We grow strawberries indoors on tiered gutters and can't find enough people to pollinate and pick. We want a robot that drives the aisles by itself, brushes the flowers, picks the ripe fruit and brings it back in trays.

1. It follows the magnetic tape on our floors. Gutters stand 950 mm apart across the aisle. Under way, nothing may be wider than 750 mm.
2. It fits our goods lift and doors: 1,300 mm long, 2,300 mm high.
3. Fruit and flowers hang 900 to 1,600 mm above the floor and 400 to 580 mm from the aisle's centre line, on both sides.
4. Berries measure up to 40 mm. Nothing may grip their flesh.
5. The hand bears 1 kg. The robot carries three of our food trays (350 x 260 x 64 mm), 1.5 kg in each.
6. It travels at 0.3 m/s both ways and works 8 hours on a charge. Our chargers give 24 V, 15 A.
7. Pickers share the aisles. It must stop before it hurts anyone, have a stop button at each end, and trap no hand that reaches for a tray.
8. With the power off, one person can wheel it away. Allow 100 N on the handle in any direction.
9. Floors slope up to 2 degrees. The air is humid, and machines are wiped down daily, not hosed.
10. It weighs no more than 90 kg without fruit.
11. Growers set it and read it on the machine, standing.
12. We need ten a year, at no more than 12,000 euros each for parts and outside work. Our own fitters repair them with hand tools.

The maker will be a small machine builder with lathes, mills, welding and a saw. Its suppliers cast, mould, forge, print, fold and laser-cut, cut gears, coat metal and assemble circuit boards.

---

**What the aisle asks**

1. *Load cases.* The hand carries 1 kg up to 580 mm from the centre line, through 700 mm of height, on both sides, and must also reach the trays. I estimate the moving parts at 6.8 kg for the platform, 2 for the swing table, 1 for the boom and 0.7 for the hand. With the payload the lift raises 11.5 kg, or 113 N.

**Reaching both gutters from a narrow cart**

2. *A lift with a swinging, sliding arm.* A jointed arm at a fixed 1,250 mm would need √(350² + 580²) = 677 mm of reach, and its shoulder would hold the load's moment all day. A bought six-axis arm would also take much of the cost aim. On a lift, swing and reach move level and carry no weight in their motors. With the hand level, the grip reaches 351 to 651 mm from the swing axis and 808 to 1,808 mm above the floor.

3. *Trays in front, arm in the middle, lift behind.* The swing covers 250 degrees, so one arm serves both gutters and the trays between the front posts. For travel the hand is drawn in and raised by 30 degrees, and stands 325 mm from the centre line.

4. *A slotted aluminium frame.* Welded steel tube needs a jig, and machining where the rails sit. At ten a year, sawn 40 x 40 profile is cheaper, and fitters can shift whatever is screwed to its slots. The base is 580 x 820 mm and the uprights are 1,830 mm long. The price is that the lift rails have no reference edge and are aligned by hand.

**Keeping grip on an uneven floor**

5. *Two sprung drive wheels between four castors.* Six rigid wheels would leave a driver hanging over any dip. Each driver sits on an arm 220 mm from its pivot, with the spring at 300 mm. The spring gives 1.9 N/mm x 52 mm = 99 N. That is 135 N at the wheel, and about 30 N of arm and motor makes 165 N. The pivot is only 40 mm above the floor, so traction changes this load by 40/220 = 0.18 N per newton.

6. *Drive force.* With 5.5 kg of payload the cart weighs about 84 kg. A 2 degree slope takes 29 N, and 0.5 m/s² takes 42 N. The motors give 2 x 6.5 N m / 0.0625 m = 208 N; tyres at a friction of 0.6 hold 198 N. Brakes with hand levers let a person wheel it away.

7. *Rear castors in the corners.* Sprung wheels don't steady the cart sideways, so the rear castors stand 480 mm apart under the lift. Swivelling, they reach 35 mm outside the frame.

**Lifting beside people's hands**

8. *A ball screw.* A belt is lighter, but if it breaks the platform falls. A 16 mm lead gives 300 mm/s at 1,125 rpm; a 5 mm lead would need 3,600 rpm on a 1.3 m screw, which would whirl. With the platform near either end, 1,125 rpm is itself close to the whirling speed, and is to be tested; if the screw shakes, the lift has to slow down there. The 0.64 N m servo gives 0.64 x 2π x 0.9 / 0.016 = 226 N. Raising 11.5 kg at 3 m/s² takes 147 N. A brake holds the platform, since this lead runs back. An angular contact pair at the foot takes the thrust, and the head bearing floats.

9. *Two 15 mm rails.* With the arm over the trays the platform's moment is about 36 N m. Blocks 100 mm apart on two rails take 180 N each.

10. *A light grid.* The platform passes the shelves at 40 mm. A light grid in that gap stops the lift when anything reaches across, but too late from there (check 7).

**Moving the hand**

11. *Swing.* At full reach the inertia is about 1 x 0.65² + 0.7 x 0.6² + 1 x 0.35² = 0.8 kg m². Reaching 90 degrees/s in half a second takes 2.5 N m. A stepper with 5:1 gears and a 3:1 belt gives 4.5. Two 6005 bearings 55 mm apart take 14 N m, or 250 N each. The shaft is hollow, for the arm's cables.

12. *Reach.* A pinion and rack give 40 N; moving 2.7 kg at 3 m/s² takes 8. The boom is 20 x 20 profile on a 12 mm stainless rail.

13. *Wrist.* The payload asks 9.81 x 0.144 = 1.4 N m and the hand about 0.6. The servo is rated at 2.1, so the margin is thin.

14. *Hold the stem, not the berry.* Silicone pads grip the stem while a hardened blade cuts it against an acetal anvil just above, so the fruit stays held. The grip is 52 mm ahead of the hand, which leaves a 40 mm berry 32 mm clear. One servo drives both fingers through a pinion and two racks, with 45 N. A brush on its own servo folds up beside the hand.

**Stopping in time**

15. *One safety scanner, at the rear.* A second was left out to save cost. Rearward, from 0.3 m/s, the cart stops in 0.3 x 0.09 s + 0.3²/(2 x 1.5) = 57 mm, and the field reaches 300 past the bumper. Toward the display only the rubber edge protects. Its stroke is 16 mm, so I limit that way to 0.15 m/s, which stops in 11 mm.

16. *Stop lines are wired.* Buttons, edges, scanner and light grid act through a safety relay, not through the computer.

**Power and cables**

17. A 24 V, 40 Ah battery gives 960 Wh / 117 W = 8.2 hours. Two trunks and a stop line hang in loops to the platform. The hand's three leads follow the boom in a cable chain. Most units have keyed plugs, so fitters can change them.

**Making ten a year**

- Frame, boom, mast and braces: sawn 6063 profile, drilled or tapped where needed, and anodised.
- Platform, table, cheeks and most small plates: laser-cut 6061 in stock thicknesses, edges broken.
- Boxes and shelves: 1.52 mm 5052 sheet, folded at one inside radius of 1.6 mm.
- Drive arms, clevises and the lift screw's housings: milled 6061, with each arm's two seats finished in one set-up.
- Axles and swing shaft: turned 303 stainless.
- Hand body and hood: printed PA12. A mould would never pay back.
- Racks stainless, jaw pinion lead-free bronze, because they work above food.
- Dowelled pairs are aligned, then reamed together and kept as sets.
- Bought: motors, servos, rails, screw, bearings, castors, battery, computer, touch display and safety devices.

**Assembly and service**

1. Join the base and, on its back, fit bumpers, drive units and rear castors.
2. On its side, add the posts, then the front castors, which cover the posts' screws. Add the columns with their rails.
3. Stand it up and slide in the deck with computer, control box and battery.
4. Fit the lift screw's foot bearings and the platform, run it up and down to align the second rail, then fit screw, head bearing and motor.
5. Add arm, top frame, shelves, handle, display and cables. Prove the stop circuit.

Blade and anvil unscrew from above. The belt guard has a slit, so it comes off over the cables.

**Check against the brief**

1. Tape: a sensor at each end; following to be tested. Width under way: met, 650 mm as drawn; the wider castors of point 8 have to stay within 750, however they swivel.
2. Length and height: met, 1,172 and 2,090 mm.
3. Working space: met, by the figures in decision 2 for the grip. The brush reaches 60 mm further and, folded back a little, covers 400 mm too.
4. Stem grip: met by layout; bruising and pollination to be tested.
5. Hand load: not shown. At rest with the hand level the wrist needs about 2.0 of its 2.1 N m, too close for an estimated hand, which has to be weighed and, if heavier, given a stronger servo; whether the pads hold 1 kg by the stem is to be tested. Pitched 14 degrees down, the payload's lever grows from 144 to 148 mm and leaves almost no margin; to be tested. While the lift speeds up at 3 m/s² the wrist briefly needs 2.6, within its peak of 10. The three trays fit; their shelves are to be load-tested.
6. Speed: met rearward, missed toward the display at 0.15 m/s. A second scanner there has to allow 0.3 m/s that way too. Running time: 8.2 hours on paper, with nothing spare for ageing; to be tested. The second scanner's 4 W makes it 960 / 121 = 7.9, so the battery must grow to hold 8 x 121 = 968 Wh even when aged, and gains weight. Charging at 15 A: to be tested, since the socket and its fuse are rated at just that; the 24 V chargers must also suit this battery and rise to 29.2 V. For hours at 15 A the fuse has to be 15 / 0.75 = 20 A, with socket and lead to match.
7. Stop buttons at both ends: met, but the one at the display's end sits only 153 mm above the floor and has to move up a post, to hand height. Stopping distances: to be tested. Light grid: missed. The lift takes at least 10 + 20 + 100 = 130 ms to stop, in which a hand at 2 m/s (ISO 13855) moves 260 mm, but the platform passes 32 mm behind the beams. The grid has to move to the shelves' open front, and the lift to stop sooner. The rubber edges cover only 505 of the 650 mm width. The grid stops only the lift, not the arm's other moves. The lift is otherwise unguarded. Both scanners' fields have to span the full width and, even at standstill, stop lift and arm before anyone can reach them. Their depth, and hands from across the gutters, are to be worked out.
8. Wheeling by hand and the handle load: to be tested. With the mass centre about 0.7 m up, 100 N sideways on the handle acts like 84 N m / (824 N x 0.7 m) = 0.146, or 8 degrees of slope. With the floor's 2 it can tip the cart, arm out, so the castors have to stand wider; the rear ones have 50 mm a side to spare.
9. Slope: I estimate that a castor lifts at 5.7 degrees and the cart falls at 10.0, arm out and castors turned in; to be tested. The front castors carry only about 160 N together, and barely keep a load if both tyres skid, so weight has to move toward them. Humidity: to be tested; the lift's open steel rails and screw need oiling. Daily wiping: to be tested; the profiles' open slots hold dirt and need cover strips.
10. Mass: my budget is 68 kg, but the parts add up to about 79. As drawn, that is met either way; the larger battery, second scanner and wider castors have to fit in the 90 - 79 = 11 kg left. To be weighed.
11. Display: met, a 15.6 inch touch screen clamped to the handle. Its middle is about 920 mm above the floor, and it leans back 30 degrees to face a standing person.
12. Cost: not costed; it has to be, now with two scanners. The simple arm, stock profile and the absence of moulds serve it. Repair with hand tools: to be tried; the pressed-in bearings need a hand puller, or spare units with bearings fitted.

The hanging cable loops, with no chain, stay open until a wear test; if they chafe, the lift needs a chain too.

None of these changes is in the model that follows yet; I hold back its release until all of them are.

design.py (build123d, millimetres) builds the pieces and their assembly, and ends with product, the parts list, where each made piece names the folder of its shop programs. Part 1 of 5:

FILE: design.py
"""Strawberry pollinating and harvesting robot: a tape-guided cart, a tower with three trays, a screw lift and a cylindrical arm."""

import math
from contextlib import contextmanager
from functools import cache

from build123d import *


# Stock sheet and plate
GAUGE, BEND_R = 1.52, 1.6
BEND = GAUGE + BEND_R
SHEET, PLATE_5, PLATE_6, PLATE_8, PLATE_10 = 3.04, 4.76, 6.35, 7.94, 9.53
CLEAR = {2: 2.4, 2.5: 2.9, 3: 3.4, 4: 4.5, 5: 5.5, 6: 6.6, 8: 9}
PILOT = {2.9: 2.2}  # for tapping screws in nylon
CLINCH = {3: 4.2, 4: 5.4, 5: 6.4}  # holes for clinch nuts
LEAD_IN, SINK_D, MILLED_R, WASHER_T = 0.5, 9, 7.5, 1
EDGE_BREAK = 0.3  # on the cut edges of plates that a hand meets, which are drawn square
DOWEL_D, DOWEL_L, DOWEL_DEPTH, INSERT_D, INSERT_L = 4, 12, 7, 4, 4

# Slotted profile, 5 series: 6 mm slots on a 20 mm grid, cores for M5
CELL, BEAM, PROFILE_R, WEB = 20, 40, 1, 1.4
SLOT_W, SLOT_LIP, SLOT_ROOM, SLOT_DEPTH, CORE_D = 6, 2, 12, 6.2, 4.2
SLOT = CELL / 2
END_TAP, COUNTERBORE_D, CAP_T = 18, 9, 3
DIAGONAL = [(-SLOT, -SLOT), (SLOT, SLOT)]
SQUARE = [(-SLOT, -SLOT), (SLOT, -SLOT), (SLOT, SLOT), (-SLOT, SLOT)]
# End fasteners: head and washer lie in one profile's slot and clamp its lips to the other's end (5 kN on 32 mm2), so no web bears the preload
JOINT_WASHER, KEY_HOLE, ENTRY_D = 11, 4.5, 11.6
POST_ENTRY, COLUMN_ENTRY, HANGER_ENTRY = -CELL, BEAM, CELL  # how far outboard of its place each drops its heads into the slot

# Base frame
BASE_Z, CROSS_L = 180, 500
BASE_L = 820
BASE_TOP, BASE_MID, SIDE_X = BASE_Z + BEAM, BASE_Z + BEAM / 2, (CROSS_L + BEAM) / 2
FRONT_Y, REAR_Y = BEAM / 2, BASE_L - BEAM / 2
SPRING_BEAM_Y, PIVOT_Y = 250, 560
EYE_X, EYE_Y = SIDE_X + SLOT, 30

# Tower
POST_X, COLUMN_X = 215, 95
POST_L, TIE_X, TIE_L = 1830, 55, BASE_L - 2 * BEAM
TOWER_TOP = BASE_TOP + POST_L
POST_IN, POST_OUT, COLUMN_IN = POST_X - BEAM / 2, POST_X + BEAM / 2, COLUMN_X - BEAM / 2
BRACE_RUN, BRACE_SEAT = 119, 5
BRACE_L = BRACE_RUN * math.sqrt(2)
BRACKET_W, BRACKET_T = 18, 4.5
GUSSET, HANGER_GUSSET, ARM_GUSSET = (46, 40, 28), (38, 38, 24), (28, 28, 18)  # leg, leg, screw from the corner
STOP_W, STOP_H, STOP_DROP, STOP_HOLE, STOP_STROKE = 60, 90, 47, 22.3, 4
REAR_STOP_Z, RESET_Z = 1250, 1320
AERIAL_Z = 1195

# Bumpers: the safety edge leads the display by more than its own stroke
HANGER_X, HANGER_L, BUMPER_Y, BUMPER_L, EDGE_L, EDGE_CAP, EDGE_SEAM = 70, 113, -130, 558, 505, 15, 0.8
BUMPER_ARM_L = 350
BUMPER_Z = BASE_Z - HANGER_L - SLOT
SENSOR, SENSOR_Y, SENSOR_LID_SCREW = (180, 25, 22), -62, (82, -16)
DRIVER_TRAY, DRIVER_TRAY_Y, DRIVER_TRAY_SCREW, DRIVER_X = (210, 190), 125, 80, 31
WHEEL_DRIVER = (56, 100, 34)
# The aisle scanner stands on the rear bumper's arms, and looks over the bar 135 above the floor
AISLE_SCANNER, AISLE_SCANNER_Y, AISLE_PLATE_SCREW = (60, 44, 86), -75, 20  # width, height of the base, height
AISLE_SCREWS = [(x, y) for x in (-22, 22) for y in (-22, 22)]

# Castors
CASTOR_X, CASTOR_Y, CASTOR_D, TRAIL = 200, 80, 100, 35
CASTOR_BLOCK, CASTOR_POCKET, CASTOR_SINK = (100, 125, 19), (54, 11, 13), 9  # pocket: width, rim, depth
CASTOR_H = BASE_Z - CELL - CASTOR_BLOCK[2]
CASTOR_BOLTS = [(x, y) for x in (-36.5, 36.5) for y in (-30, 30)]
CASTOR_SPACER_X, CASTOR_PLATE_T = 40, 4
REAR_BLOCK_L = 80  # the rear castors stand right under the beam that carries the lift
REAR_CASTOR_X = SIDE_X + SLOT - CASTOR_SPACER_X  # in the frame's corners, since the sprung drive wheels don't steady the cart sideways

# Drive units. The pivot is low and far from the axle, so traction changes a wheel's load by only 0.18 N for each N
WHEEL_D, WHEEL_W, WHEEL_X, AXLE_Y, AXLE_D = 125, 36, 212, 340, 15
AXLE_Z, ARM_X, ARM_T, PIVOT_Z = WHEEL_D / 2, 168, 25.4, 40
ARM_MID = ARM_X + ARM_T / 2
ARM_HUB, ARM_WAIST, ARM_BOSS, ARM_NECK, ARM_R, ARM_RIM = (35, 31), (60, 4), 13, 25, 7, 6
TAIL_LOW, TAIL_HIGH, TAIL_END, TAIL_HOLE = 48, 60, 95, 14
SPRING_Y = SPRING_BEAM_Y + SLOT
GEARHEAD_HALF, GEARHEAD_BELOW = 38, 36
GEARHEAD_T, GEARHEAD_BOLTS = 38, [(x, y) for x in (-26, 26) for y in (-22, 22)]
WHEEL_SEAT = WHEEL_X - ARM_X
KEY_W, KEY_L, KEY_DEPTH, KEY_AT = 5, 20, 3, (-20, 61)  # DIN 6885 A 5 x 5
AXLE_COLLAR, AXLE_SHORT, AXLE_TAP, AXLE_WASHER = 20, 2, 16, 22
PIN_D, PIN_PLAY, PIN_HEAD, PIN_END, BUSH_D = 10, 0.04, (14, 3), 4, 12
CLIP_GROOVE, CLIP_GAP = (8, 1.05), 0.2  # DIN 6799 8
CLEVIS_W, CLEVIS_D, CLEVIS_GAP, CLEVIS_FLANGE, CLEVIS_SCREW, CLEVIS_ROOF = 42, 32, 26, (82, 7), 34, 12
SPRING_OD, SPRING_WIRE, SPRING_COILS, SPRING_FREE = 25, 2.5, 16, 167  # 1.9 N/mm: 165 N on each wheel, 125 to 205 over the travel
POST_GUIDE, POST_STEM, POST_TAP, DROOP_WASHER, SPRING_SEAT, SPRING_SEAT_SCREW = 19.05, 10, 12, 22, (60, 28), 22
POST_TOP = BASE_Z - PLATE_5
SPRING_L = POST_TOP - TAIL_HIGH
ARM_SWING = 3  # degrees each way: 11.5 at the wheel
POST_SHOULDER, POST_FOOT = (PIVOT_Z + (z - PIVOT_Z) / math.cos(math.radians(ARM_SWING)) + s * (PIVOT_Y - SPRING_Y + d / 2) * math.tan(math.radians(ARM_SWING))
                            for s, z, d in ((1, TAIL_HIGH, POST_GUIDE), (-1, TAIL_LOW, DROOP_WASHER)))
RELEASE_TURN = 20  # of a wheel brake's hand lever

# Ball bearings: bore, outside, width, outside of the inner ring
B6001, B6002, B6005 = (12, 28, 8, 17.1), (15, 32, 9, 20.4), (25, 47, 12, 32)
B7001 = B6001  # angular contact
SPACER_PLAY, SPACER_WALL = 0.1, 2.5

# Deck, computer, control box and battery
DECK_HALF, DECK_FRONT, DECK_BACK = 270, 45, 750
DECK_TOP = BASE_TOP + SHEET
DECK_SCREWS = [(s * (SIDE_X - SLOT), y) for s in (-1, 1) for y in (57, 340, 560, 738)]
DECK_WINDOWS = [(150, 540, 170, 290), (-43, 180, 30, 80), (-141, 445, 120, 160), (-130, 685, 200, 80), (93, 185, 150, 70), (93, 315, 150, 70)]
CASE_X, CASE_Y, CASE_W, CASE_D, CASE_H, CASE_FLANGE = -154, 60, 184, 240, 308, 20
CASE_SCREW_X, CASE_ROWS = 83, [50 + 47 * k for k in range(6)]
CASE_FOOT_X, CASE_FOOT_Z = (-45, -15, 15, 45), 13
CASE_FRONT = [(s * CASE_SCREW_X, z) for s in (-1, 1) for z in CASE_ROWS] + [(x, CASE_FOOT_Z) for x in CASE_FOOT_X]
CASE_REAR = [(s * CASE_SCREW_X, z) for s in (-1, 1) for z in CASE_ROWS[::5]] + [(x, CASE_FOOT_Z) for x in CASE_FOOT_X[::3]]
CASE_FLOOR_SCREWS = [(x, y) for x in (-55, 55) for y in (-90, 30)]
CASE_PORT, CASE_PORT_D = (120, 60), 25
COMPUTER, COMPUTER_Z = (70, 200, 250), 12
COMPUTER_SCREWS = [(40, 22 + 26 * k) for k in range(5)] + [(200, 30), (200, 240)]
HUB, HUB_SCREWS = (11, 26, 116), [(40, 147 + 48 * k) for k in range(3)]
FAN_AT, FAN_W, FAN_T, FAN_PITCH, VENT_W, VENT_PITCH = (27, 230), 80, 25, 71.5, 4, 9
BOX_X, BOX_Y, BOX_W, BOX_D, BOX_H, HOOD_H, HOOD_LAP = 93, 250, 230, 260, 70, 108, 14
RUNNER, RUNNER_Y, RUNNER_UP, RUNNER_DOWN = (25.4, 12.7), 116, 95, 70
BOX_Z = DECK_TOP + RUNNER[1]
PORT_D, PORT_Z, BLANKS = 16, 30, [-60 + 32 * k for k in range(6)]
REAR_PORTS, SIDE_PORTS, GRID_PORT, SWITCH_X = [-94 + 23 * k for k in range(7)], (-90, -62, -34), -110, 78
HOOD_PLAY = 0.6  # each side of the base: two folds and two coats take 0.44 at the most. The corners are open, so each wall springs in under its screws
HOOD_W, HOOD_D = (size + 2 * (HOOD_PLAY + GAUGE) for size in (BOX_W, BOX_D))
HOOD_SCREW_Y, HOOD_STRIP = 90, (15, 76, 1)
BOX_HOOD_SCREWS = [(1, -HOOD_SCREW_Y), (1, HOOD_SCREW_Y), (-1, HOOD_SCREW_Y)]  # side, y; none faces the computer case
EAR, EAR_T = 7, 2
BOX_UNITS = {"Safety relay": ((23, 80, 100), (22, -48)), "Contactor": ((35, 60, 70), (93, -55)), "Second contactor": ((35, 60, 70), (55, -55)),
             "Lift driver": ((35, 90, 100), (-85, 44)), "Converter": ((60, 80, 25), (-34, 48)), "Precharge resistor": ((16, 28, 16), (8, 36)), "Fuse block": ((76, 52, 30), (58, 49))}
BOARD, BOARD_AT, BOARD_LIFT = (100, 80, 1.6), (-50, -62), 8
BOARD_HOLES = [(x, y) for x in (-45, 45) for y in (-35, 35)]
BOARD_PLUGS = {"drives": (-30, 33), "rear tape": (-14, 33), "supply": (14, 33), "coil": (30, 33), "computer": (-30, -33), "front tape": (4, -33), "relay": (28, -33)}
BATTERY, BATTERY_AT, BATTERY_POLES = (175, 260, 175), (-141, 465), [(-50, -105), (50, -105)]  # well forward, against the lift's weight
POLE, TERMINAL, LUG_Z, LUG_END = (16, 8), (26, 24), (3.5, 10), 7  # the plus lug lies on its fuse
STRAP_W, STRAP_FOOT, STRAP_LIP = 140, 26, 30
BATTERY_PLAY, BATTERY_FOAM, BATTERY_GAP = 1, (20, 120, 6), 4
CHOCK_Y = BATTERY[1] / 2 + BATTERY_PLAY
CHOCK_SCREWS = [(0, s * (CHOCK_Y + ARM_GUSSET[2])) for s in (-1, 1)]
STRAP_SCREWS = [(s * (BATTERY[0] / 2 + 16), y) for s in (-1, 1) for y in (-50, 50)]

# Cable ties with a screw eye
BAND_W, BAND_T, EYE_W, EYE_RUN = 5, 1.5, 10, 9
DECK_TIES = {"trunk tie": (19, (12, 520)), "lift tie": (17, (50, 595)), "deck stop tie": (9, (136, 710))}  # bundle, screw
POST_TIES, COLUMN_TIES, LIMIT_TIES = (720, 940), (330, 690, 1160), (1400, 1640)
GRID_TIES, TOP_TIE_Y = (330, 540, 1200, 1850), 130
MAST_TIES, BOOM_TIES = (35, 122.5, 133), (-30, 90)  # low, high and rear, from the table; along the boom

# Shelves and trays
SHELF_Z, SHELF_FRONT, SHELF_D, SHELF_LIP, SHELF_LIP_W = (600, 975, 1272), -20, 300, 20, 366
SHELF_WING, SHELF_WING_L, SHELF_TAIL, SHELF_SCREWS = 64, 62, 12, (22, 44)
SHELF_DRAINS = [(x, y) for x in (-185, 185) for y in (70, 190)]
TRAY_W, TRAY_D, TRAY_H, TRAY_RIM, TRAY_Y = 350, 260, 64, 13, 118
# A light grid stands between the shelves' rear lips and the platform's path, from the lowest shelf to the top frame
GRID, GRID_RISE, GRID_SCREW, GRID_SOCKET = (2 * POST_IN, 15, 25), 4, (150, 8), (188, 16)
GRID_Y = SHELF_FRONT + SHELF_D + GRID[1] / 2

# Handle and display
PIPE_D, PIPE_WALL, PIPE_BORE, PIPE_SCREW = 28.575, 1.6, 28.7, 12
PIPE_RIB, PIPE_GROOVE = 40, (1.5, 0.5)  # four ribs, each so many degrees wide between two grooves
HANDLE_X, HANDLE_Y, HANDLE_Z, ELBOW_RUN, ELBOW_DROP = 256, -70, 843, 22, 30
HANDLE_LEG_L, HANDLE_POST_L, HANDLE_POST_Z = 94, 156, 716
RING_R, RING_H, BRACKET_H, TAB_T, TAB_END, BRACKET_Z, RING_Z = 19, 22, 40, 5, 40, 740, 860
TAB_SCREW = HANDLE_X - POST_X - SLOT
MONITOR, MONITOR_TILT, MONITOR_UP, MONITOR_OUT = (356, 224, 10), 30, 53, 48  # 15.6 inch; its back's centre from the handle's axis
CLAMP_W, CLAMP_HALF, CLAMP_SLIT, CLAMP_SCREW, CLAMP_EAR, CLAMP_BACK, CLAMP_NECK = 36, 26, 0.6, 20, 10, 20, 12
CLAMP_SCREWS, CLAMP_LOCK = [(y, z) for y in (-CLAMP_SCREW, CLAMP_SCREW) for z in (-10, 10)], 6
STRAP_ARM, STRAP_PAD, CLAW_L, CLAW_T, CLAW_LIP, CLAW_SCREW, CLAW_PLAY = 30, 44, 24, 4, 6, 13, 0.3
CUSHION, CUSHION_GAP, CUSHIONS = (30, 30, 3), 2, [(k * 148, k * -85) for k in (-1, 0, 1)]
STRAP_BACK = CUSHION_GAP + PLATE_5

# Lift
LIFT_Z, LIFT_LOW, LIFT_WORK = 1275, 595, 1000
LIFT_OVERRUN, LIMIT_TRIP = 30, 2  # from each end of the working stroke to the buffer, which leaves a finger its room, and to the limit switch
LIFT_STROKE = LIFT_WORK + 2 * LIFT_OVERRUN
SCREW_Y, SCREW_D, SCREW_LEAD, RAIL_Y = 785, 16, 16, REAR_Y - SLOT
RAIL_W, RAIL_PITCH, RAIL_FIRST, RAIL_SCREWS = 15, 60, 14, range(21)  # 15 mm profile rail
BLOCK_H, BLOCK_W, BLOCK_L, BLOCK_AT, BLOCK_PITCH, BLOCK_CAP = 28, 34, 62, (-45, 55), 26, 6
BUFFER_H, RAIL_STOP, RAIL_STOP_SCREW = 3, (25.4, 15.875, 36), 9
RAIL_Z = LIFT_LOW + BLOCK_AT[0] - BLOCK_L / 2 - BUFFER_H
RAIL_L = LIFT_STROKE + BLOCK_AT[1] - BLOCK_AT[0] + BLOCK_L + 2 * BUFFER_H
# A block's steel body reaches the switch's middle 28 before the buffer and covers it from there on; from 300 mm/s the lift stops in 21 (20 ms, then 3 m/s2)
LIMIT_INSET = BUFFER_H + LIFT_OVERRUN - LIMIT_TRIP + BLOCK_CAP
LIMIT_SWITCH, LIMIT_NOSE, LIMIT_Z = (28, 10, 7), 12, (RAIL_Z + LIMIT_INSET, RAIL_Z + RAIL_L - LIMIT_INSET)
FOOT_Z, HEAD_Z, HEAD_FLOAT = 486, RAIL_Z + RAIL_L + 30, 6
RING_PROUD = 0.4  # the 7001 pair stands out of its seat, by 0.1 at the least, so the cover clamps the outer rings and shuts their preload gap
SEAT_DEPTH = 2 * B7001[2] - RING_PROUD
HOUSING_W, HOUSING_FRONT, HOUSING_H, HOUSING_SCREW, HOUSING_DOWEL, SHOULDER_D = 86, 28, 22, 35, 16, 24
HOUSING_BACK = BASE_L - SCREW_Y
COVER_SCREWS = [(x, y) for x in (-20, 20) for y in (-18, 18)]
MOUNT_DROP, MOUNT_T, MOUNT_PILOT = 80, 12.7, 50  # 60 mm servo flange
MOUNT_SCREWS = [(x, y) for x in (-24.75, 24.75) for y in (-24.75, 24.75)]
LIFT_PLATE_H, LIFT_PLATE_ROWS, LIFT_PLATE_WINDOW = 88, (-12, -72), (56, 34)
NUT_D, NUT_FLANGE, NUT_SCREWS = 32, 10, [(x, y) for x in (-18.2, 18.2) for y in (-10.5, 10.5)]
CHEEK_X = COLUMN_IN - BLOCK_H
CHEEK_FRONT, CHEEK_STEP, CHEEK_BACK, CHEEK_NOSE, CHEEK_SCREWS = -300, -45, 22, 14, (-220, -140, -70)
PLATFORM_HALF, PLATFORM_FRONT, PLATFORM_BACK, TONGUE_HALF, TONGUE_END = 235, 320, 740, 33, 815
DUCT, DUCT_WALL, DUCT_Z, DUCT_L, DUCT_SCREWS = 19.05, 1.59, 740, 400, (30, 370)
PLATFORM_HOLES = [(x, 355) for x in (-197, 197)]
PLATFORM_SIDE, PLATFORM_SIDE_SCREWS = (110, 65), (20, 55, 90)
PLATFORM_WINDOW = (75, 210), (510, 715)
PLATFORM_PORTS, PLATFORM_PORT_D, NODE, NODE_AT, NODE_PITCH = [(-172, 700), (-80, 512)], 25, (120, 60, 45), (-172, 595), 20
STOP_LINE = 5, 7.6  # its diameter, and how far behind the trunks it passes the platform

# Swing
SWING_Y, SWING_RANGE = 510, (-218, 38)  # from buffer to buffer; the controller stays 3 degrees inside
SWING_PIN_D, SWING_PIN_L, SWING_PIN_U, SWING_BUFFER = 12.7, 75, 60, (15, 15, 5)  # buffer: across, high, stud
SWING_BUFFER_LAG = 2 * math.degrees(math.asin((SWING_PIN_D + SWING_BUFFER[0]) / 4 / SWING_PIN_U))
SWING_BUFFERS = [(SWING_PIN_U * math.cos(a), SWING_PIN_U * math.sin(a)) for a in (math.radians(end + s * SWING_BUFFER_LAG) for s, end in zip((-1, 1), SWING_RANGE))]
SWING_DOWELS, TABLE_DOWELS = [(0, -36), (0, 36)], [(-21, 0), (21, 0)]
SWING_FLANGE, SWING_BODY, SWING_LIP = (84, 8), (58, 70), (42, 3)
SWING_SCREWS = [(x, y) for x in (-25.5, 25.5) for y in (-25.5, 25.5)]
SHAFT_BORE, SHAFT_SHOULDER, SHAFT_FLANGE, SHAFT_SPIGOT, SHAFT_END, SHAFT_THREAD, SHAFT_FLAT = 18, 31, (54, 8), (22, 3), -37, 12, (8, 1)
SHAFT_MOUTH_R = 1  # the arm's leads slide round both mouths of the bore
SHAFT_NECK = SWING_BODY[1] + 1
TABLE_Z = SHAFT_NECK + SHAFT_FLANGE[1]
TABLE_SCREWS = [(x, y) for x in (-14, 14) for y in (-14, 14)]
BELT_PITCH, BELT_W, BELT_Z, PULLEY_TEETH, PULLEY_SPAN = 3, 15, -18, (60, 20), 120  # GT3 363-3MGT-15
PULLEY_HALF, PULLEY_FLANGE, PULLEY_HUB, GEARBOX_SHAFT, MOTOR_FLAT = BELT_W / 2 + 1, (22, 1), (18, 6), 8, 0.5
PULLEY_SCREW = PULLEY_HALF + PULLEY_FLANGE[1] + PULLEY_HUB[1] / 2
PULLEY_R = [n * BELT_PITCH / math.tau - 0.38 for n in PULLEY_TEETH]
STEPPER, STEPPER_PILOT, BELT_TAKE_UP = 42, 22, 3
GUARD_R, GUARD_H, GUARD_WALL, GUARD_BOSS, GUARD_SCREWS, GUARD_PORT, GUARD_SLIT = 36.5, 35, 2.5, 10, (50, 90), 22, 6
STEPPER_SCREWS = [(x, y) for x in (-15.5, 15.5) for y in (-15.5, 15.5)]  # NEMA 17

# Reach
REACH, OVERTRAVEL, BOOM_V, BOOM_TAIL, BOOM_L = 300, 3, 30, -225, 420
TABLE_BACK, TABLE_FRONT, TABLE_NEAR, TABLE_FAR = -32, 182, -38, 48
TABLE_TOP = TABLE_Z + PLATE_8
GUIDE_AT, GUIDE_L, GUIDE_H, GUIDE_PITCH = (111, 159), 45.4, 13, 20  # MGN12H
BOOM_RAIL_L, BOOM_RAIL_FIRST, BOOM_RAIL_PITCH, BOOM_RAIL_SCREWS = 399, 12, 25, (0, 3, 6, 9, 12, 15)
BOOM_STOP = (10, 20)
BOOM_TOP = TABLE_TOP + GUIDE_H + CELL
MODULE, TEETH, BACKLASH = 1, 18, 0.05
PITCH_R = MODULE * TEETH / 2
RACK, RACK_ENDS, RACK_SCREWS, RACK_GAPS = 9.525, (-333, 30), (-325, 23), range(-100, 5)  # measured from the pinion
PINION_U, PINION_W, PINION_HUB, PINION_BORE = 112, 10, (14, 7), 5
PINION_Z = BOOM_TOP + RACK - MODULE + PITCH_R
MOTOR_PLATE_HALF, MOTOR_PLATE_TOP, MOTOR_PLATE_SCREW, MESH_SET = 27, 23, 20, 1
MAST_AT, MAST_L, SCANNER_AT, LAMP_AT, SCANNER_D, LAMP_D = (115, -26), 220, (172, -60), (59, -60), 50, 36
MAST_UNIT_H, MAST_PITCH, MAST_PORT = 72, 22, 11  # the ports pass the leads' plugs
# Cable chain beside the boom. Full reach takes 300 of its 320, and its radius is over ten diameters of the thickest lead
CHAIN_W, CHAIN_WALL, CHAIN_R, CHAIN_L, CHAIN_V, CHAIN_LEDGE = 16, 2.5, 48, 320, 10, 9
CHAIN_END_L, CHAIN_END_FLOOR, CHAIN_END_SCREW, CHAIN_END_U = 26, 1.5, 5, (-99, 55)  # the end on the boom, and the one on the mast
TROUGH_RISE, TROUGH_SCREWS, CHAIN_BRACKET_SCREWS = 12, (-205, -125), (-30, -50)
CHAIN_SEAT = [BOOM_TOP - SLOT + TROUGH_RISE + k * 2 * CHAIN_R for k in (0, 1)]
CHAIN_BIGHT = (sum(CHAIN_END_U) - CHAIN_END_L - CHAIN_L + math.pi * CHAIN_R) / 2

# Wrist and hand
WRIST_U, WRIST_RANGE, WRIST_PARK = 207, 70, 30  # the range is each way from level; for travel the hand is raised, and stands out no further than 325
SERVO_L, SERVO_W, SERVO_H, SERVO_NOSE, HORN_T = 58.5, 44, 33.5, 13.75, 2.6
WRIST_Z = BOOM_TOP + PLATE_5 + SERVO_H / 2
SEAT_ENDS, SEAT_W, SEAT_SCREWS, SERVO_SCREWS = (-61, -3), 40, (-51, -23), [(x, y) for x in (-36, -8) for y in (-15, 15)]
HORN_SCREWS = [(11, 0), (0, 11), (-11, 0), (0, -11)]
YOKE_REACH, YOKE_H, YOKE_SCREWS = 26 + GAUGE, 30, [(y, z) for y in (-15, 15) for z in (-8, 8)]
HAND_U, HAND_HALF, HAND_FRONT, HAND_WALL, HAND_BACK_WALL = 48, 55, 44, 3, 7
HAND_BACK, HAND_LOW, HAND_DECK, HAND_TOP = YOKE_REACH - HAND_U, -18, (18, 23), 41
HAND_FLOOR_SCREWS, HAND_NOTCH = [(-17, -38), (-17, 38), (40, 0)], (7, -7)
JAW, JAW_RAIL_U, JAW_BLOCK_V = 10, 30, 22  # when the blade meets the anvil, blocks and racks could close 4 more
JAW_RAIL_L, JAW_RAIL_PITCH, JAW_BLOCK, JAW_BLOCK_PITCH = 103, 20, (20, 40, 10), (15, 16)  # MGN9H: it bears 18.6 N m, and a stalled finger puts 13.7 on it
JAW_RAIL_SCREWS = [(JAW_RAIL_U, k * JAW_RAIL_PITCH) for k in range(-2, 3)]
JAW_ROOM, FINGER_ROOM, GATE_PLAY = JAW_BLOCK_V + JAW + JAW_BLOCK[1] / 2, 46, 0.3
JAW_GATE = JAW_RAIL_U - JAW_BLOCK[0] / 2 - 1, HAND_FRONT - HAND_WALL
JAW_RACK, JAW_RACK_ENDS, JAW_RACK_SCREWS, JAW_RACK_GAPS = 7.938, (-27, 15), (-23, -15), range(-6, 2)  # measured from the pinion, with the jaw shut
JAW_RACK_U = PITCH_R - MODULE + JAW_RACK / 2
JAW_SERVO, JAW_SERVO_NOSE, JAW_SERVO_SCREWS = (24.7, 45.2, 35), 10.2, [(x, y) for x in (-9.5, 9.5) for y in (8.3, 29)]
SPLINE_D, SPLINE_ROOT, SPLINE_TEETH, SPLINE_L, SPLINE_PLAY = 6, 5.4, 25, 4, 0.06  # servo spline 25T
JAW_HUB, JAW_PINION_W, HUB_GAP, SERVO_SINK = (11, 5.5), 8, 0.5, 2.2
HOOD_WALL, HOOD_LIP, HOOD_SCREWS = 2.5, 2, [(x, y) for x in (-12, 14) for y in (-50.5, 50.5)]
# The camera's whole field, 3 to 61 degrees below the hand's axis, clears the hood; blade, held berry and brush tip lie in it, beyond its least range of 70
CAMERA, CAMERA_AT, CAMERA_TILT, CAMERA_PITCH = (23, 42, 42), (6, 0, 94), 32, 20
BRUSH_U, BRUSH_HUB, BRUSH_L, BRUSH_TUFT, BRUSH_THREAD, BRUSH_RANGE = 28, 20, 118, 28, 6, 110  # swung out, it leads the fingertips by 50
# The pads' middle is 52 ahead of the hand's front, so a 45 mm berry hangs 19 clear of it with the hand raised by 20 degrees
FINGER_TIP, FINGER_W, PAD_T, PAD_L, BLADE_T, BLADE_EDGE, BLADE_ANGLE = 106, 7, 2, 20, 0.91, -1, 20
FINGER_ROOT, FINGER_WAIST, FINGER_HEEL, FINGER_TAB, FINGER_BRIDGE, FINGER_SEAT = (7, 35), (54, 18), 17.5, 11, 19, (20.2, 1)
FINGER_Z = HAND_DECK[1] + JAW_BLOCK[2] - FINGER_SEAT[1]
BLADE_SCREWS = [(FINGER_TIP - 4, PAD_T + FINGER_W / 2), (FINGER_TIP - 16, PAD_T + FINGER_W / 2)]
ANVIL_T = 3

X, Y, Z = Vector(1, 0, 0), Vector(0, 1, 0), Vector(0, 0, 1)
ON_END = (Align.CENTER, Align.CENTER, Align.MIN)
CUT = Mode.SUBTRACT


# ---------------------------------------------------------------- features

def at(origin, z=Z, x=None):
    """A place with its z axis, and if it matters its x axis, along the given ways."""
    return Plane(Vector(*origin), x_dir=x, z_dir=z).location


def block(xs, ys, zs, mode=Mode.ADD):
    with Locations((sum(xs) / 2, sum(ys) / 2, sum(zs) / 2)):
        Box(abs(xs[1] - xs[0]), abs(ys[1] - ys[0]), abs(zs[1] - zs[0]), mode=mode)


def both(half):
    return -half, half


def rods(d, points, along, length, mode=Mode.ADD):
    with Locations(*[at(p, along) for p in points]):
        Cylinder(d / 2, length, align=ON_END, mode=mode)


def rod(d, z0, z1, mode=Mode.ADD):
    rods(d, [(0, 0, z0)], Z, z1 - z0, mode)


def holes(d, points, along, depth):
    rods(d, points, along, depth, CUT)


def level(points, z):
    return [(x, y, z) for x, y in points]


def slots(d, travel, points, thickness):
    """Slots through a plate that let a part shift by travel each way along y."""
    with BuildSketch() as sketch:
        with Locations(*points):
            SlotCenterToCenter(2 * travel, d, rotation=90)
    extrude(sketch.sketch, thickness, mode=CUT)


def outline(points, radius=0, plane=Plane.XY):
    """A polygon; a point's third number, or else radius, rounds its corner."""
    turn = sum(a[0] * b[1] - a[1] * b[0] for a, b in zip(points, points[1:] + points[:1]))
    with BuildSketch(plane) as sketch:
        Polygon(*[p[:2] for p in (points if turn > 0 else points[::-1])], align=None)
        for p in points:
            if r := p[2] if len(p) > 2 else radius:
                fillet(sketch.vertices().sort_by_distance((p[0], p[1], 0))[0], r)
    return sketch.sketch


def pad(xs, ys, radius=0, plane=Plane.XY):
    return outline([(xs[0], ys[0]), (xs[1], ys[0]), (xs[1], ys[1]), (xs[0], ys[1])], radius, plane)


def spin(points, radius=0):
    """Revolves an outline of (radius, height) about z."""
    revolve(outline(points, radius, Plane.XZ), Axis.Z)


def sleeve(outside, bore, length, edge=0.3):
    with BuildPart() as part:
        rod(outside, 0, length)
        rod(bore, 0, length, CUT)
        if edge:
            chamfer(part.edges().filter_by(GeomType.CIRCLE), edge)
    return part.part


def flange(start, end, out, height, up=Z, shape=None, corner=0):
    """A right-angle bend from the edge start-end of a sheet's outer face, and the wall beyond it. shape: the wall's free corners, (along, height)."""
    start, end = Vector(*start), Vector(*end)
    if (end - start).dot(up.cross(out)) < 0:
        raise ValueError("the edge runs counter-clockwise, seen from up")
    along, length = (end - start).normalized(), (end - start).length
    with BuildSketch(Plane(start + up * BEND, x_dir=out, z_dir=out.cross(up))) as bend:
        Circle(BEND)
        Circle(BEND_R, mode=CUT)
        Rectangle(BEND, BEND, align=(Align.MIN, Align.MAX), mode=Mode.INTERSECT)
    extrude(bend.sketch, length, dir=along)
    wall = [(0, BEND), (length, BEND), *(shape or [(length, height, corner), (0, height, corner)])]
    extrude(outline(wall, plane=Plane(start + out * BEND_R, x_dir=along, z_dir=out)), GAUGE, dir=out)


def pan(width, depth, height, sides="xy"):
    """A sheet with walls folded up at its x ends, its y ends or both; outside sizes."""
    a, b = width / 2 - BEND * ("x" in sides), depth / 2 - BEND * ("y" in sides)
    block(both(a), both(b), (0, GAUGE))
    for s in (-1, 1):
        if "x" in sides:
            flange((s * a, -s * b, 0), (s * a, s * b, 0), X * s, height)
        if "y" in sides:
            flange((s * a, s * b, 0), (-s * a, s * b, 0), Y * s, height)


@cache
def profile_section(size):
    half, neck = size / 2, SLOT - SLOT_DEPTH - WEB / math.sqrt(2)
    shoulder = SLOT_DEPTH - (SLOT_ROOM / 2 - neck)
    side = [(half, SLOT_W / 2), (half - SLOT_LIP, SLOT_W / 2), (half - SLOT_LIP, SLOT_ROOM / 2), (half - shoulder, SLOT_ROOM / 2), (half - SLOT_DEPTH, neck)]
    rows = (0,) if size == CELL else (-SLOT, SLOT)
    with BuildSketch() as sketch:
        RectangleRounded(size, size, PROFILE_R)
        for y in rows:
            with PolarLocations(0, 4):
                Polygon(*[(x, y + v) for x, v in side], *[(x, y - v) for x, v in side[::-1]], align=None, mode=CUT)
        with Locations(*[(x, y) for x in rows for y in rows]):
            Circle(CORE_D / 2, mode=CUT)
        if size == BEAM:
            void = [(18, 2.5), (16.5, 2.5), (13, 6), (0, 6)]
            with PolarLocations(0, 4):
                Polygon(*void, *[(x, -y) for x, y in void[::-1]], align=None, mode=CUT)
    return sketch.sketch


def profile(size, length, start=(), end=()):
    """A length of slotted profile along z, with the named cores tapped M5."""
    extrude(profile_section(size), length)
    if start:
        holes(5, level(start, 0), Z, END_TAP)
    if end:
        holes(5, level(end, length), -Z, END_TAP)


def blind_joint(points, along):
    """Holes across a 20 mm profile, counterbored to its solid core, for M5 screws into another's end."""
    holes(CLEAR[5], points, along, CELL)
    holes(COUNTERBORE_D, points, along, SLOT_DEPTH)


def key_holes(points, along):
    """Across a 40 mm profile, for the 3 mm key that tightens the end fasteners in its far slots."""
    holes(KEY_HOLE, points, along, BEAM)


def gear_section():
    """Involute pinion, 20 degrees, with a tooth on +x."""
    pressure = math.radians(20)
    base, root, tip = PITCH_R * math.cos(pressure), PITCH_R - 1.25 * MODULE, PITCH_R + MODULE
    involute = lambda a: math.tan(a) - a
    half = lambda r: (math.pi * MODULE / 2 - BACKLASH) / (2 * PITCH_R) + involute(pressure) - involute(math.acos(min(1, base / r)))
    with BuildSketch() as sketch:
        with BuildLine():
            for k in range(TEETH):
                spot = lambda r, s, k=k: (r * math.cos(k * math.tau / TEETH + s * half(r)), r * math.sin(k * math.tau / TEETH + s * half(r)))
                for s in (-1, 1):
                    Line(spot(root, s), spot(base, s))
                    ThreePointArc(spot(base, s), spot(PITCH_R + 0.2 * MODULE, s), spot(tip, s))
                ThreePointArc(spot(tip, -1), spot(tip, 0), spot(tip, 1))
                Line(spot(root, 1), spot(root, -1, k + 1))
        make_face()
    return sketch.sketch


def spline_corners(play=0):
    step = math.pi / SPLINE_TEETH
    return [((d - play) / 2 * math.cos(k * step), (d - play) / 2 * math.sin(k * step)) for k, d in enumerate((SPLINE_D, SPLINE_ROOT) * SPLINE_TEETH)]


def rack_gaps(centres, plane):
    """Tooth gaps of a rack whose pitch line is the plane's x axis and whose teeth point to its +y."""
    half = lambda y: math.pi * MODULE / 4 + BACKLASH / 2 + y * math.tan(math.radians(20))
    low, high = -1.25 * MODULE, 1.2 * MODULE
    comb = [(c + s * half(y), y) for c in centres for s, y in ((-1, high), (-1, low), (1, low), (1, high))]
    return outline(comb + [(comb[-1][0], 2 * high), (comb[0][0], 2 * high)], plane=plane)


# ---------------------------------------------------------------- frame and tower
# A beam along x lies with its own x along +y and its own y up; a beam along y lies with its own x up and its own y along +x.

def make_side_beam():
    with BuildPart() as part:
        profile(BEAM, BASE_L - 2 * CAP_T)
        key_holes([(a, BEAM / 2, y - CAP_T + b) for y in (FRONT_Y, SPRING_BEAM_Y, PIVOT_Y, REAR_Y) for a, b in SQUARE], -Y)
    return part.part


def make_cross_beam():
    with BuildPart() as part:
        profile(BEAM, CROSS_L, SQUARE, SQUARE)
    return part.part


def end_beam(upright_x, pattern, entry, hanger_slot):
    """The uprights' fasteners lie in its upper slots, those of the bumper's hangers in a lower one. The side beams shut the slots' ends, so the heads enter by holes in the lips."""
    with BuildPart() as part:
        profile(BEAM, CROSS_L, SQUARE, SQUARE)
        for face, x, points, shift in ((1, upright_x, pattern, entry), (-1, HANGER_X, [(0, hanger_slot)], HANGER_ENTRY)):
            key_holes([(b, -face * BEAM / 2, CROSS_L / 2 + s * x + a) for s in (-1, 1) for a, b in points], Y * face)
            holes(ENTRY_D, [(b, face * BEAM / 2, CROSS_L / 2 + s * (x + shift) + a) for s in (-1, 1) for a, b in points], Y * -face, SLOT_LIP)
    return part.part


def make_front_beam():
    return end_beam(POST_X, DIAGONAL, POST_ENTRY, -SLOT)


def make_rear_beam():
    return end_beam(COLUMN_X, SQUARE, COLUMN_ENTRY, SLOT)


def make_upright():
    """Post or column."""
    with BuildPart() as part:
        profile(BEAM, POST_L, SQUARE, DIAGONAL)
    return part.part


def top_beam(upright_x, face):
    half = upright_x + BEAM / 2
    with BuildPart() as part:
        profile(BEAM, 2 * half)
        key_holes([(b, BEAM / 2, half + s * upright_x + a) for s in (-1, 1) for a, b in DIAGONAL], -Y)
        key_holes([(face * BEAM / 2, a, half + s * TIE_X + b) for s in (-1, 1) for a, b in DIAGONAL], X * -face)
    return part.part


def make_front_top_beam():
    return top_beam(POST_X, -1)


def make_rear_top_beam():
    return top_beam(COLUMN_X, 1)


def make_top_tie():
    with BuildPart() as part:
        profile(BEAM, TIE_L, DIAGONAL, DIAGONAL)
    return part.part


def make_brace():
    with BuildPart() as part:
        extrude(profile_section(CELL), BRACE_L / 2 + CELL, both=True)
        for s in (-1, 1):
            end, out = Z * (s * BRACE_L / 2), Vector(-1, 0, s).normalized()
            split(bisect_by=Plane(end, z_dir=out), keep=Keep.BOTTOM)
            holes(CLEAR[5], [end], -out, CELL)
            holes(COUNTERBORE_D, [end - out * BRACE_SEAT], -out, CELL)
    return part.part


def make_foot_plate():
    with BuildPart() as part:
        extrude(pad(both(BEAM / 2), both(BEAM / 2), 2), SHEET)
        holes(CLEAR[5], level(SQUARE, 0), Z, SHEET)
    return part.part


def make_stop_plate():
    with BuildPart() as part:
        extrude(pad(both(STOP_W / 2), (BEAM / 2 - STOP_H, BEAM / 2), 2), SHEET)
        holes(CLEAR[5], level(SQUARE, 0), Z, SHEET)
        holes(STOP_HOLE, [(0, -STOP_DROP, 0)], Z, SHEET)  # IEC 60947-5-1, 22 mm
    return part.part


def make_hanger():
    with BuildPart() as part:
        profile(CELL, HANGER_L, [(0, 0)], [(0, 0)])
    return part.part


def make_bumper_arm():
    with BuildPart() as part:
        profile(CELL, BUMPER_ARM_L, [(0, 0)])
        blind_joint([(-SLOT, 0, SLOT - BUMPER_Y)], X)
    return part.part


def make_bumper_bar():
    with BuildPart() as part:
        profile(CELL, BUMPER_L - 2 * CAP_T)
        blind_joint([(-SLOT, 0, BUMPER_L / 2 - CAP_T + s * HANGER_X) for s in (-1, 1)], X)
    return part.part


def ears(size, centre=(0, 0)):
    """The two screws of a unit with mounting ears."""
    return [(centre[0], centre[1] + s * (size[1] / 2 + EAR)) for s in (-1, 1)]


def make_driver_tray():
    with BuildPart() as part:
        extrude(pad(both(DRIVER_TRAY[0] / 2), both(DRIVER_TRAY[1] / 2), 6), GAUGE)
        holes(CLEAR[5], [(x, y, 0) for x in both(HANGER_X) for y in both(DRIVER_TRAY_SCREW)], Z, GAUGE)
        holes(CLINCH[4], [(*p, 0) for x in both(DRIVER_X) for p in ears(WHEEL_DRIVER, (x, 0))], Z, GAUGE)
    return part.part


def make_scanner_plate():
    with BuildPart() as part:
        extrude(pad(both(HANGER_X + SLOT), both(AISLE_SCANNER[0] / 2), 3), SHEET)
        holes(CLEAR[5], [(x, y, 0) for x in both(HANGER_X) for y in both(AISLE_PLATE_SCREW)], Z, SHEET)
        holes(CLEAR[3], level(AISLE_SCREWS, 0), Z, SHEET)
    return part.part


def castor_spacer(start, end):
    with BuildPart() as part:
        profile(CELL, end - start)
        holes(CLEAR[5], [(SLOT, 0, FRONT_Y + y - start) for y in both(SLOT)], -X, CELL)
    return part.part


def make_castor_spacer():
    return castor_spacer(CAP_T, CASTOR_BLOCK[1])


def make_rear_castor_spacer():
    return castor_spacer(0, BEAM)


def castor_block(start, end, swivel):
    """y runs inward from the base frame's end."""
    (width, _, height), (pocket, rim, depth) = CASTOR_BLOCK, CASTOR_POCKET
    screws = [(x, FRONT_Y + y, 0) for x in both(CASTOR_SPACER_X) for y in both(SLOT)]
    with BuildPart() as part:
        extrude(pad(both(width / 2), (start, end), 2), height)
        extrude(pad(both(pocket / 2), (start + rim, end - rim), 8, Plane.XY.offset(height)), -depth, mode=CUT)
        holes(CLEAR[5], screws, Z, height)
        holes(COUNTERBORE_D, screws, Z, CASTOR_SINK)
        holes(8, [(x, swivel + y, 0) for x, y in CASTOR_BOLTS], Z, height)
    return part.part


def make_castor_block():
    return castor_block(0, CASTOR_BLOCK[1], CASTOR_Y)


def make_rear_castor_block():
    return castor_block(FRONT_Y - REAR_BLOCK_L / 2, FRONT_Y + REAR_BLOCK_L / 2, FRONT_Y)


# ---------------------------------------------------------------- drive units

def make_drive_arm():
    """The axle is the origin; x points to the rear."""
    (hub, top), (waist, high), px, py = ARM_HUB, ARM_WAIST, PIVOT_Y - AXLE_Y, PIVOT_Z - AXLE_Z
    low, neck, under, seat = py - ARM_BOSS, px - ARM_NECK, TAIL_LOW - AXLE_Z, TAIL_HIGH - AXLE_Z
    shape = [(-TAIL_END, under, 2), (low - under - hub, under), (-hub, low), (px + ARM_BOSS, low), (px + ARM_BOSS, py + ARM_BOSS), (neck, py + ARM_BOSS, 100),
             (waist, high), (hub, top), (-hub, top), (-hub, seat), (-TAIL_END, seat, 2)]
    window = [(hub + ARM_RIM, low + ARM_RIM), (neck, low + ARM_RIM), (neck, py + ARM_BOSS - ARM_RIM), (hub + ARM_RIM, high - ARM_RIM)]
    with BuildPart() as part:
        extrude(outline(shape, ARM_R), ARM_T)
        extrude(outline(window, ARM_RIM), ARM_T, mode=CUT)
        rod(B6002[1], 0, ARM_T, CUT)
        holes(BUSH_D, [(px, py, 0)], Z, ARM_T)
        seats = [e for e in part.edges().filter_by(GeomType.CIRCLE) if e.is_closed]
        chamfer(seats, LEAD_IN)
        holes(CLEAR[5], level(GEARHEAD_BOLTS, 0), Z, ARM_T)
        holes(TAIL_HOLE, [(SPRING_Y - AXLE_Y, seat, ARM_T / 2)], -Y, TAIL_HIGH - TAIL_LOW)
    return part.part


def make_axle_cover():
    with BuildPart() as part:
        extrude(pad(both(ARM_HUB[0]), both(ARM_HUB[1]), ARM_R), SHEET)
        rod(B6002[1] - 2 * SPACER_WALL, 0, SHEET, CUT)
        holes(CLEAR[5], level(GEARHEAD_BOLTS, 0), Z, SHEET)
    return part.part


def outer_spacer(bearing, span):
    return sleeve(bearing[1] - SPACER_PLAY, bearing[1] - 2 * SPACER_WALL, span - 2 * bearing[2])


def inner_spacer(bearing, span):
    return sleeve(bearing[0] + 2 * SPACER_WALL, bearing[0] + SPACER_PLAY, span - 2 * bearing[2])


def make_axle_outer_spacer():
    return outer_spacer(B6002, ARM_T)


def make_axle_inner_spacer():
    return inner_spacer(B6002, ARM_T)


def key_section(z):
    with BuildSketch(Plane((0, AXLE_D / 2 - KEY_DEPTH, z), x_dir=Z, z_dir=Y)) as sketch:
        SlotOverall(KEY_L, KEY_W)
    return sketch.sketch


def axle_profile():
    r, collar, inner, outer = AXLE_D / 2, AXLE_COLLAR / 2, AXLE_SHORT - GEARHEAD_T, WHEEL_SEAT + WHEEL_W - AXLE_SHORT
    return [(0, inner), (r - LEAD_IN, inner), (r, inner + LEAD_IN), (r, ARM_T), (collar, ARM_T), (collar, WHEEL_SEAT), (r, WHEEL_SEAT),
            (r, outer - LEAD_IN), (r - LEAD_IN, outer), (0, outer)]


def make_axle():
    side = axle_profile()
    with BuildPart() as part:
        spin(side)
        holes(6, [(0, 0, side[0][1])], Z, AXLE_TAP)
        holes(6, [(0, 0, side[-1][1])], -Z, AXLE_TAP)
        for z in KEY_AT:
            extrude(key_section(z), KEY_W, mode=CUT)
    return part.part


def make_axle_washer():
    return sleeve(AXLE_WASHER, CLEAR[6], PLATE_5, 0)


def make_clevis():
    """The pivot is the origin; y is up and z runs fore and aft."""
    top, leg, gap, (wide, thick) = BASE_Z - PIVOT_Z, CLEVIS_W / 2, CLEVIS_GAP / 2, CLEVIS_FLANGE
    side = [(gap, top - CLEVIS_ROOF, MILLED_R), (gap, -ARM_BOSS, 1), (leg, -ARM_BOSS, 1), (leg, top - thick, MILLED_R), (wide / 2, top - thick, 1), (wide / 2, top, 1)]
    with BuildPart() as part:
        extrude(outline(side + [(-x, y, r) for x, y, r in side[::-1]]), CLEVIS_D / 2, both=True)
        holes(PIN_D, [(-leg, 0, 0)], X, CLEVIS_W)
        holes(CLEAR[5], [(x, top, z) for x in both(CLEVIS_SCREW) for z in both(SLOT)], -Y, thick)
    return part.part

def make_pivot_pin():
    r, (head, high), groove, end = (PIN_D - PIN_PLAY) / 2, PIN_HEAD, -CLEVIS_W - CLIP_GAP, -CLEVIS_W - PIN_END
    floor, far = CLIP_GROOVE[0] / 2, groove - CLIP_GROOVE[1]
    with BuildPart() as part:
        spin([(0, high), (head / 2 - LEAD_IN, high), (head / 2, high - LEAD_IN), (head / 2, 0), (r, 0), (r, groove), (floor, groove), (floor, far), (r, far),
              (r, end + LEAD_IN), (r - LEAD_IN, end), (0, end)])
    return part.part


def make_spring_post():
    """Guides the spring; its shoulder ends the arm's rise."""
    stem, guide, step, top = POST_STEM / 2, POST_GUIDE / 2, POST_SHOULDER - POST_FOOT, POST_TOP - POST_FOOT
    with BuildPart() as part:
        spin([(0, 0), (stem - LEAD_IN, 0), (stem, LEAD_IN), (stem, step), (guide, step), (guide, top), (0, top)])
        holes(5, [(0, 0, 0)], Z, POST_TAP)
        holes(4, [(0, 0, top)], -Z, POST_TAP)
    return part.part


def make_spring_seat():
    with BuildPart() as part:
        extrude(pad(both(SPRING_SEAT[0] / 2), both(SPRING_SEAT[1] / 2), 3), PLATE_5)
        holes(CLEAR[5], [(x, 0, 0) for x in both(SPRING_SEAT_SCREW)], Z, PLATE_5)
        with Locations((0, 0, PLATE_5)):
            CounterSinkHole(CLEAR[4] / 2, SINK_D / 2, PLATE_5, 90)
    return part.part


def make_droop_washer():
    return sleeve(DROOP_WASHER, CLEAR[5], SHEET, 0)


def make_drive_spring():
    return sleeve(SPRING_OD, SPRING_OD - 2 * SPRING_WIRE, SPRING_L, 0)


# ---------------------------------------------------------------- deck, computer case, control box

def make_deck():
    with BuildPart() as part:
        extrude(pad(both(DECK_HALF), (DECK_FRONT, DECK_BACK), 5), SHEET)
        for x, y, wide, long in DECK_WINDOWS:
            extrude(pad((x - wide / 2, x + wide / 2), (y - long / 2, y + long / 2), 12), SHEET, mode=CUT)
        holes(CLEAR[5], level(DECK_SCREWS, 0), Z, SHEET)
        holes(CLEAR[5], [(BOX_X + x, BOX_Y + y, 0) for x in both(RUNNER_DOWN) for y in both(RUNNER_Y)], Z, SHEET)
        holes(CLINCH[5], [(BATTERY_AT[0] + x, BATTERY_AT[1] + y, 0) for x, y in STRAP_SCREWS + CHOCK_SCREWS], Z, SHEET)
        holes(CLINCH[4], [(*p, 0) for _, p in DECK_TIES.values()], Z, SHEET)
        holes(CLEAR[4], [(CASE_X + x, CASE_Y + CASE_D / 2 + y, 0) for x, y in CASE_FLOOR_SCREWS], Z, SHEET)
    return part.part


def case_side(side):
    """Lies on its outer face; y is the height. side: -1 left, 1 right."""
    span, high = CASE_D - 2 * GAUGE, CASE_H - BEND - 0.4
    along = lambda y: side * (CASE_D / 2 - y)
    with BuildPart() as part:
        block(both(span / 2 - BEND), (0, high), (0, GAUGE))
        flange((span / 2 - BEND, 0, 0), (span / 2 - BEND, high, 0), X, CASE_FLANGE)
        flange((BEND - span / 2, high, 0), (BEND - span / 2, 0, 0), -X, CASE_FLANGE)
        inset = CASE_W / 2 - CASE_SCREW_X
        holes(CLINCH[4], [(side * span / 2, z, inset) for z in CASE_ROWS], X * -side, GAUGE)
        holes(CLINCH[4], [(-side * span / 2, z, inset) for z in CASE_ROWS[::5]], X * side, GAUGE)
        if side < 0:
            holes(CLEAR[4], [(along(y), z, 0) for y, z in COMPUTER_SCREWS + HUB_SCREWS], Z, GAUGE)
        else:
            holes(CASE_PORT_D, [(along(CASE_PORT[0]), CASE_PORT[1], 0)], Z, GAUGE)
            with BuildSketch():  # air inlet
                with Locations((along(CASE_D - 55), 2 * CASE_PORT[1])):
                    with GridLocations(0, VENT_PITCH, 1, 10):
                        SlotOverall(60, VENT_W)
            extrude(amount=GAUGE, mode=CUT)
    return part.part


def make_case_left():
    return case_side(-1)


def make_case_right():
    return case_side(1)


def make_case_floor():
    span = CASE_D - 2 * GAUGE
    with BuildPart() as part:
        pan(CASE_W - 2 * CASE_FLANGE - 2, span, CASE_FLANGE + 2, "y")
        holes(CLINCH[4], level(CASE_FLOOR_SCREWS, 0), Z, GAUGE)
        holes(CLINCH[4], [(x, -span / 2, CASE_FOOT_Z) for x in CASE_FOOT_X], Y, GAUGE)
        holes(CLINCH[4], [(x, span / 2, CASE_FOOT_Z) for x in CASE_FOOT_X[::3]], -Y, GAUGE)
    return part.part


def make_case_front():
    """Front and top in one; lies on the front's outer face."""
    with BuildPart() as part:
        block(both(CASE_W / 2), (0, CASE_H - BEND), (0, GAUGE))
        flange((CASE_W / 2, CASE_H - BEND, 0), (-CASE_W / 2, CASE_H - BEND, 0), Y, CASE_D)
        holes(CLEAR[4], level(CASE_FRONT, 0), Z, GAUGE)
    return part.part


def fan_screws():
    return [(FAN_AT[0] + x, FAN_AT[1] + z) for x in both(FAN_PITCH / 2) for z in both(FAN_PITCH / 2)]


def make_case_back():
    with BuildPart() as part:
        block(both(CASE_W / 2), (0, CASE_H - GAUGE), (0, GAUGE))
        holes(CLEAR[4], level(CASE_REAR + fan_screws(), 0), Z, GAUGE)
        with BuildSketch():
            with Locations(FAN_AT):
                with GridLocations(0, VENT_PITCH, 1, 7):
                    SlotOverall(60, VENT_W)
        extrude(amount=GAUGE, mode=CUT)
    return part.part


def make_box_runner():
    with BuildPart() as part:
        block(both(BOX_W / 2), both(RUNNER[0] / 2), (0, RUNNER[1]))
        holes(5, [(s * x, 0, 0) for s in (-1, 1) for x in (RUNNER_UP, RUNNER_DOWN)], Z, RUNNER[1])
    return part.part


def board_holes():
    return [(BOARD_AT[0] + x, BOARD_AT[1] + y) for x, y in BOARD_HOLES]


def make_box_base():
    with BuildPart() as part:
        pan(BOX_W, BOX_D, BOX_H)
        holes(PORT_D, [(x, -BOX_D / 2, PORT_Z) for x in BLANKS], Y, GAUGE)
        holes(PORT_D, [(x, BOX_D / 2, PORT_Z) for x in REAR_PORTS], -Y, GAUGE)
        holes(STOP_HOLE, [(SWITCH_X, BOX_D / 2, PORT_Z)], -Y, GAUGE)
        holes(PORT_D, [(-BOX_W / 2, y, PORT_Z) for y in SIDE_PORTS], X, GAUGE)
        holes(PORT_D, [(BOX_W / 2, GRID_PORT, PORT_Z)], -X, GAUGE)
        holes(STOP_HOLE, [(BOX_W / 2, 0, PORT_Z)], -X, GAUGE)  # charging socket
        for s, y in BOX_HOOD_SCREWS:
            holes(CLINCH[4], [(s * BOX_W / 2, y, BOX_H - HOOD_LAP / 2)], X * -s, GAUGE)
        holes(CLEAR[5], [(x, y, 0) for x in both(RUNNER_UP) for y in both(RUNNER_Y)], Z, GAUGE)
        holes(CLINCH[4], [(*p, 0) for size, centre in BOX_UNITS.values() for p in ears(size, centre)], Z, GAUGE)
        holes(4.2, level(board_holes(), 0), Z, GAUGE)  # clinch standoffs M3
    return part.part


def make_box_hood():
    wide, deep = HOOD_W, HOOD_D
    with BuildPart() as part:
        pan(wide, deep, HOOD_H)
        for s, y in BOX_HOOD_SCREWS:
            holes(CLEAR[4], [(s * wide / 2, -y, HOOD_H - HOOD_LAP / 2)], X * -s, GAUGE)
        with BuildSketch(Plane((0, -deep / 2, HOOD_H / 2 - 8), x_dir=X, z_dir=Y)):  # vents in the rear wall
            with GridLocations(80, VENT_PITCH, 2, 6):
                SlotOverall(60, VENT_W)
        extrude(amount=GAUGE, mode=CUT)
    return part.part


def make_control_board():
    with BuildPart() as part:
        block(both(BOARD[0] / 2), both(BOARD[1] / 2), (0, BOARD[2]))
        holes(3.2, level(BOARD_HOLES, 0), Z, BOARD[2])
    return part.part


def make_battery_strap():
    """One of a pair; lies on the top face of its lip. The battery's middle is x = 0."""
    outside, high, b = BATTERY[0] / 2 + BATTERY_PLAY + GAUGE, BATTERY[2] + BATTERY_GAP + GAUGE, STRAP_W / 2
    with BuildPart() as part:
        block((outside - STRAP_LIP, outside - BEND), both(b), (0, GAUGE))
        flange((outside - BEND, -b, 0), (outside - BEND, b, 0), X, high - BEND)
        flange((outside - GAUGE, b, high - BEND), (outside - GAUGE, -b, high - BEND), Z, STRAP_FOOT, X, corner=3)
        holes(CLEAR[5], level(STRAP_SCREWS[2:], high), -Z, GAUGE)
    return part.part


# ---------------------------------------------------------------- shelves, handle, display

def grid_screws(y, z=0):
    return [(x, y, z + GRID_SCREW[1]) for x in both(GRID_SCREW[0])]


def make_shelf():
    a, front, back, lip = POST_IN - BEND, SHELF_FRONT + BEND, SHELF_FRONT + SHELF_D - BEND, SHELF_LIP_W / 2
    long = back - front
    wing = [(long, SHELF_TAIL, 2), (long / 2, SHELF_TAIL + 8, 20), (SHELF_WING_L - 20, SHELF_WING, 6), (0, SHELF_WING, 3)]
    with BuildPart() as part:
        block(both(a), (front, back), (0, GAUGE))
        flange((-lip, front, 0), (lip, front, 0), -Y, SHELF_LIP, corner=2)
        flange((lip, back, 0), (-lip, back, 0), Y, SHELF_LIP, corner=2)
        flange((a, front, 0), (a, back, 0), X, SHELF_WING, shape=wing)
        flange((-a, back, 0), (-a, front, 0), -X, SHELF_WING, shape=[(long - s, h, r) for s, h, r in wing[::-1]])
        for s in (-1, 1):
            holes(CLEAR[5], [(s * POST_IN, SLOT, z) for z in SHELF_SCREWS], X * -s, GAUGE)
        holes(CLEAR[3], level(SHELF_DRAINS, 0), Z, GAUGE)
        holes(CLINCH[4], grid_screws(SHELF_FRONT + SHELF_D, GRID_RISE), -Y, GAUGE)
    return part.part


@cache
def pipe_section():
    with BuildSketch() as sketch:
        Circle(PIPE_D / 2)
        Circle(PIPE_D / 2 - PIPE_WALL, mode=CUT)
        for angle in both(PIPE_RIB / 2):
            with PolarLocations(PIPE_D / 2, 4, angle):
                Rectangle(2 * PIPE_GROOVE[1], PIPE_GROOVE[0], mode=CUT)
    return sketch.sketch


def pipe(length, screws=()):
    with BuildPart() as part:
        extrude(pipe_section(), length)
        if screws:
            holes(CLEAR[4], [(PIPE_D / 2, 0, z) for z in screws], -X, PIPE_D / 2)
    return part.part


def make_handle_bar():
    length = 2 * (HANDLE_X - ELBOW_RUN)
    return pipe(length, (PIPE_SCREW, length - PIPE_SCREW))


def make_handle_leg():
    return pipe(HANDLE_LEG_L, (HANDLE_LEG_L - PIPE_SCREW,))


def make_handle_post():
    return pipe(HANDLE_POST_L)
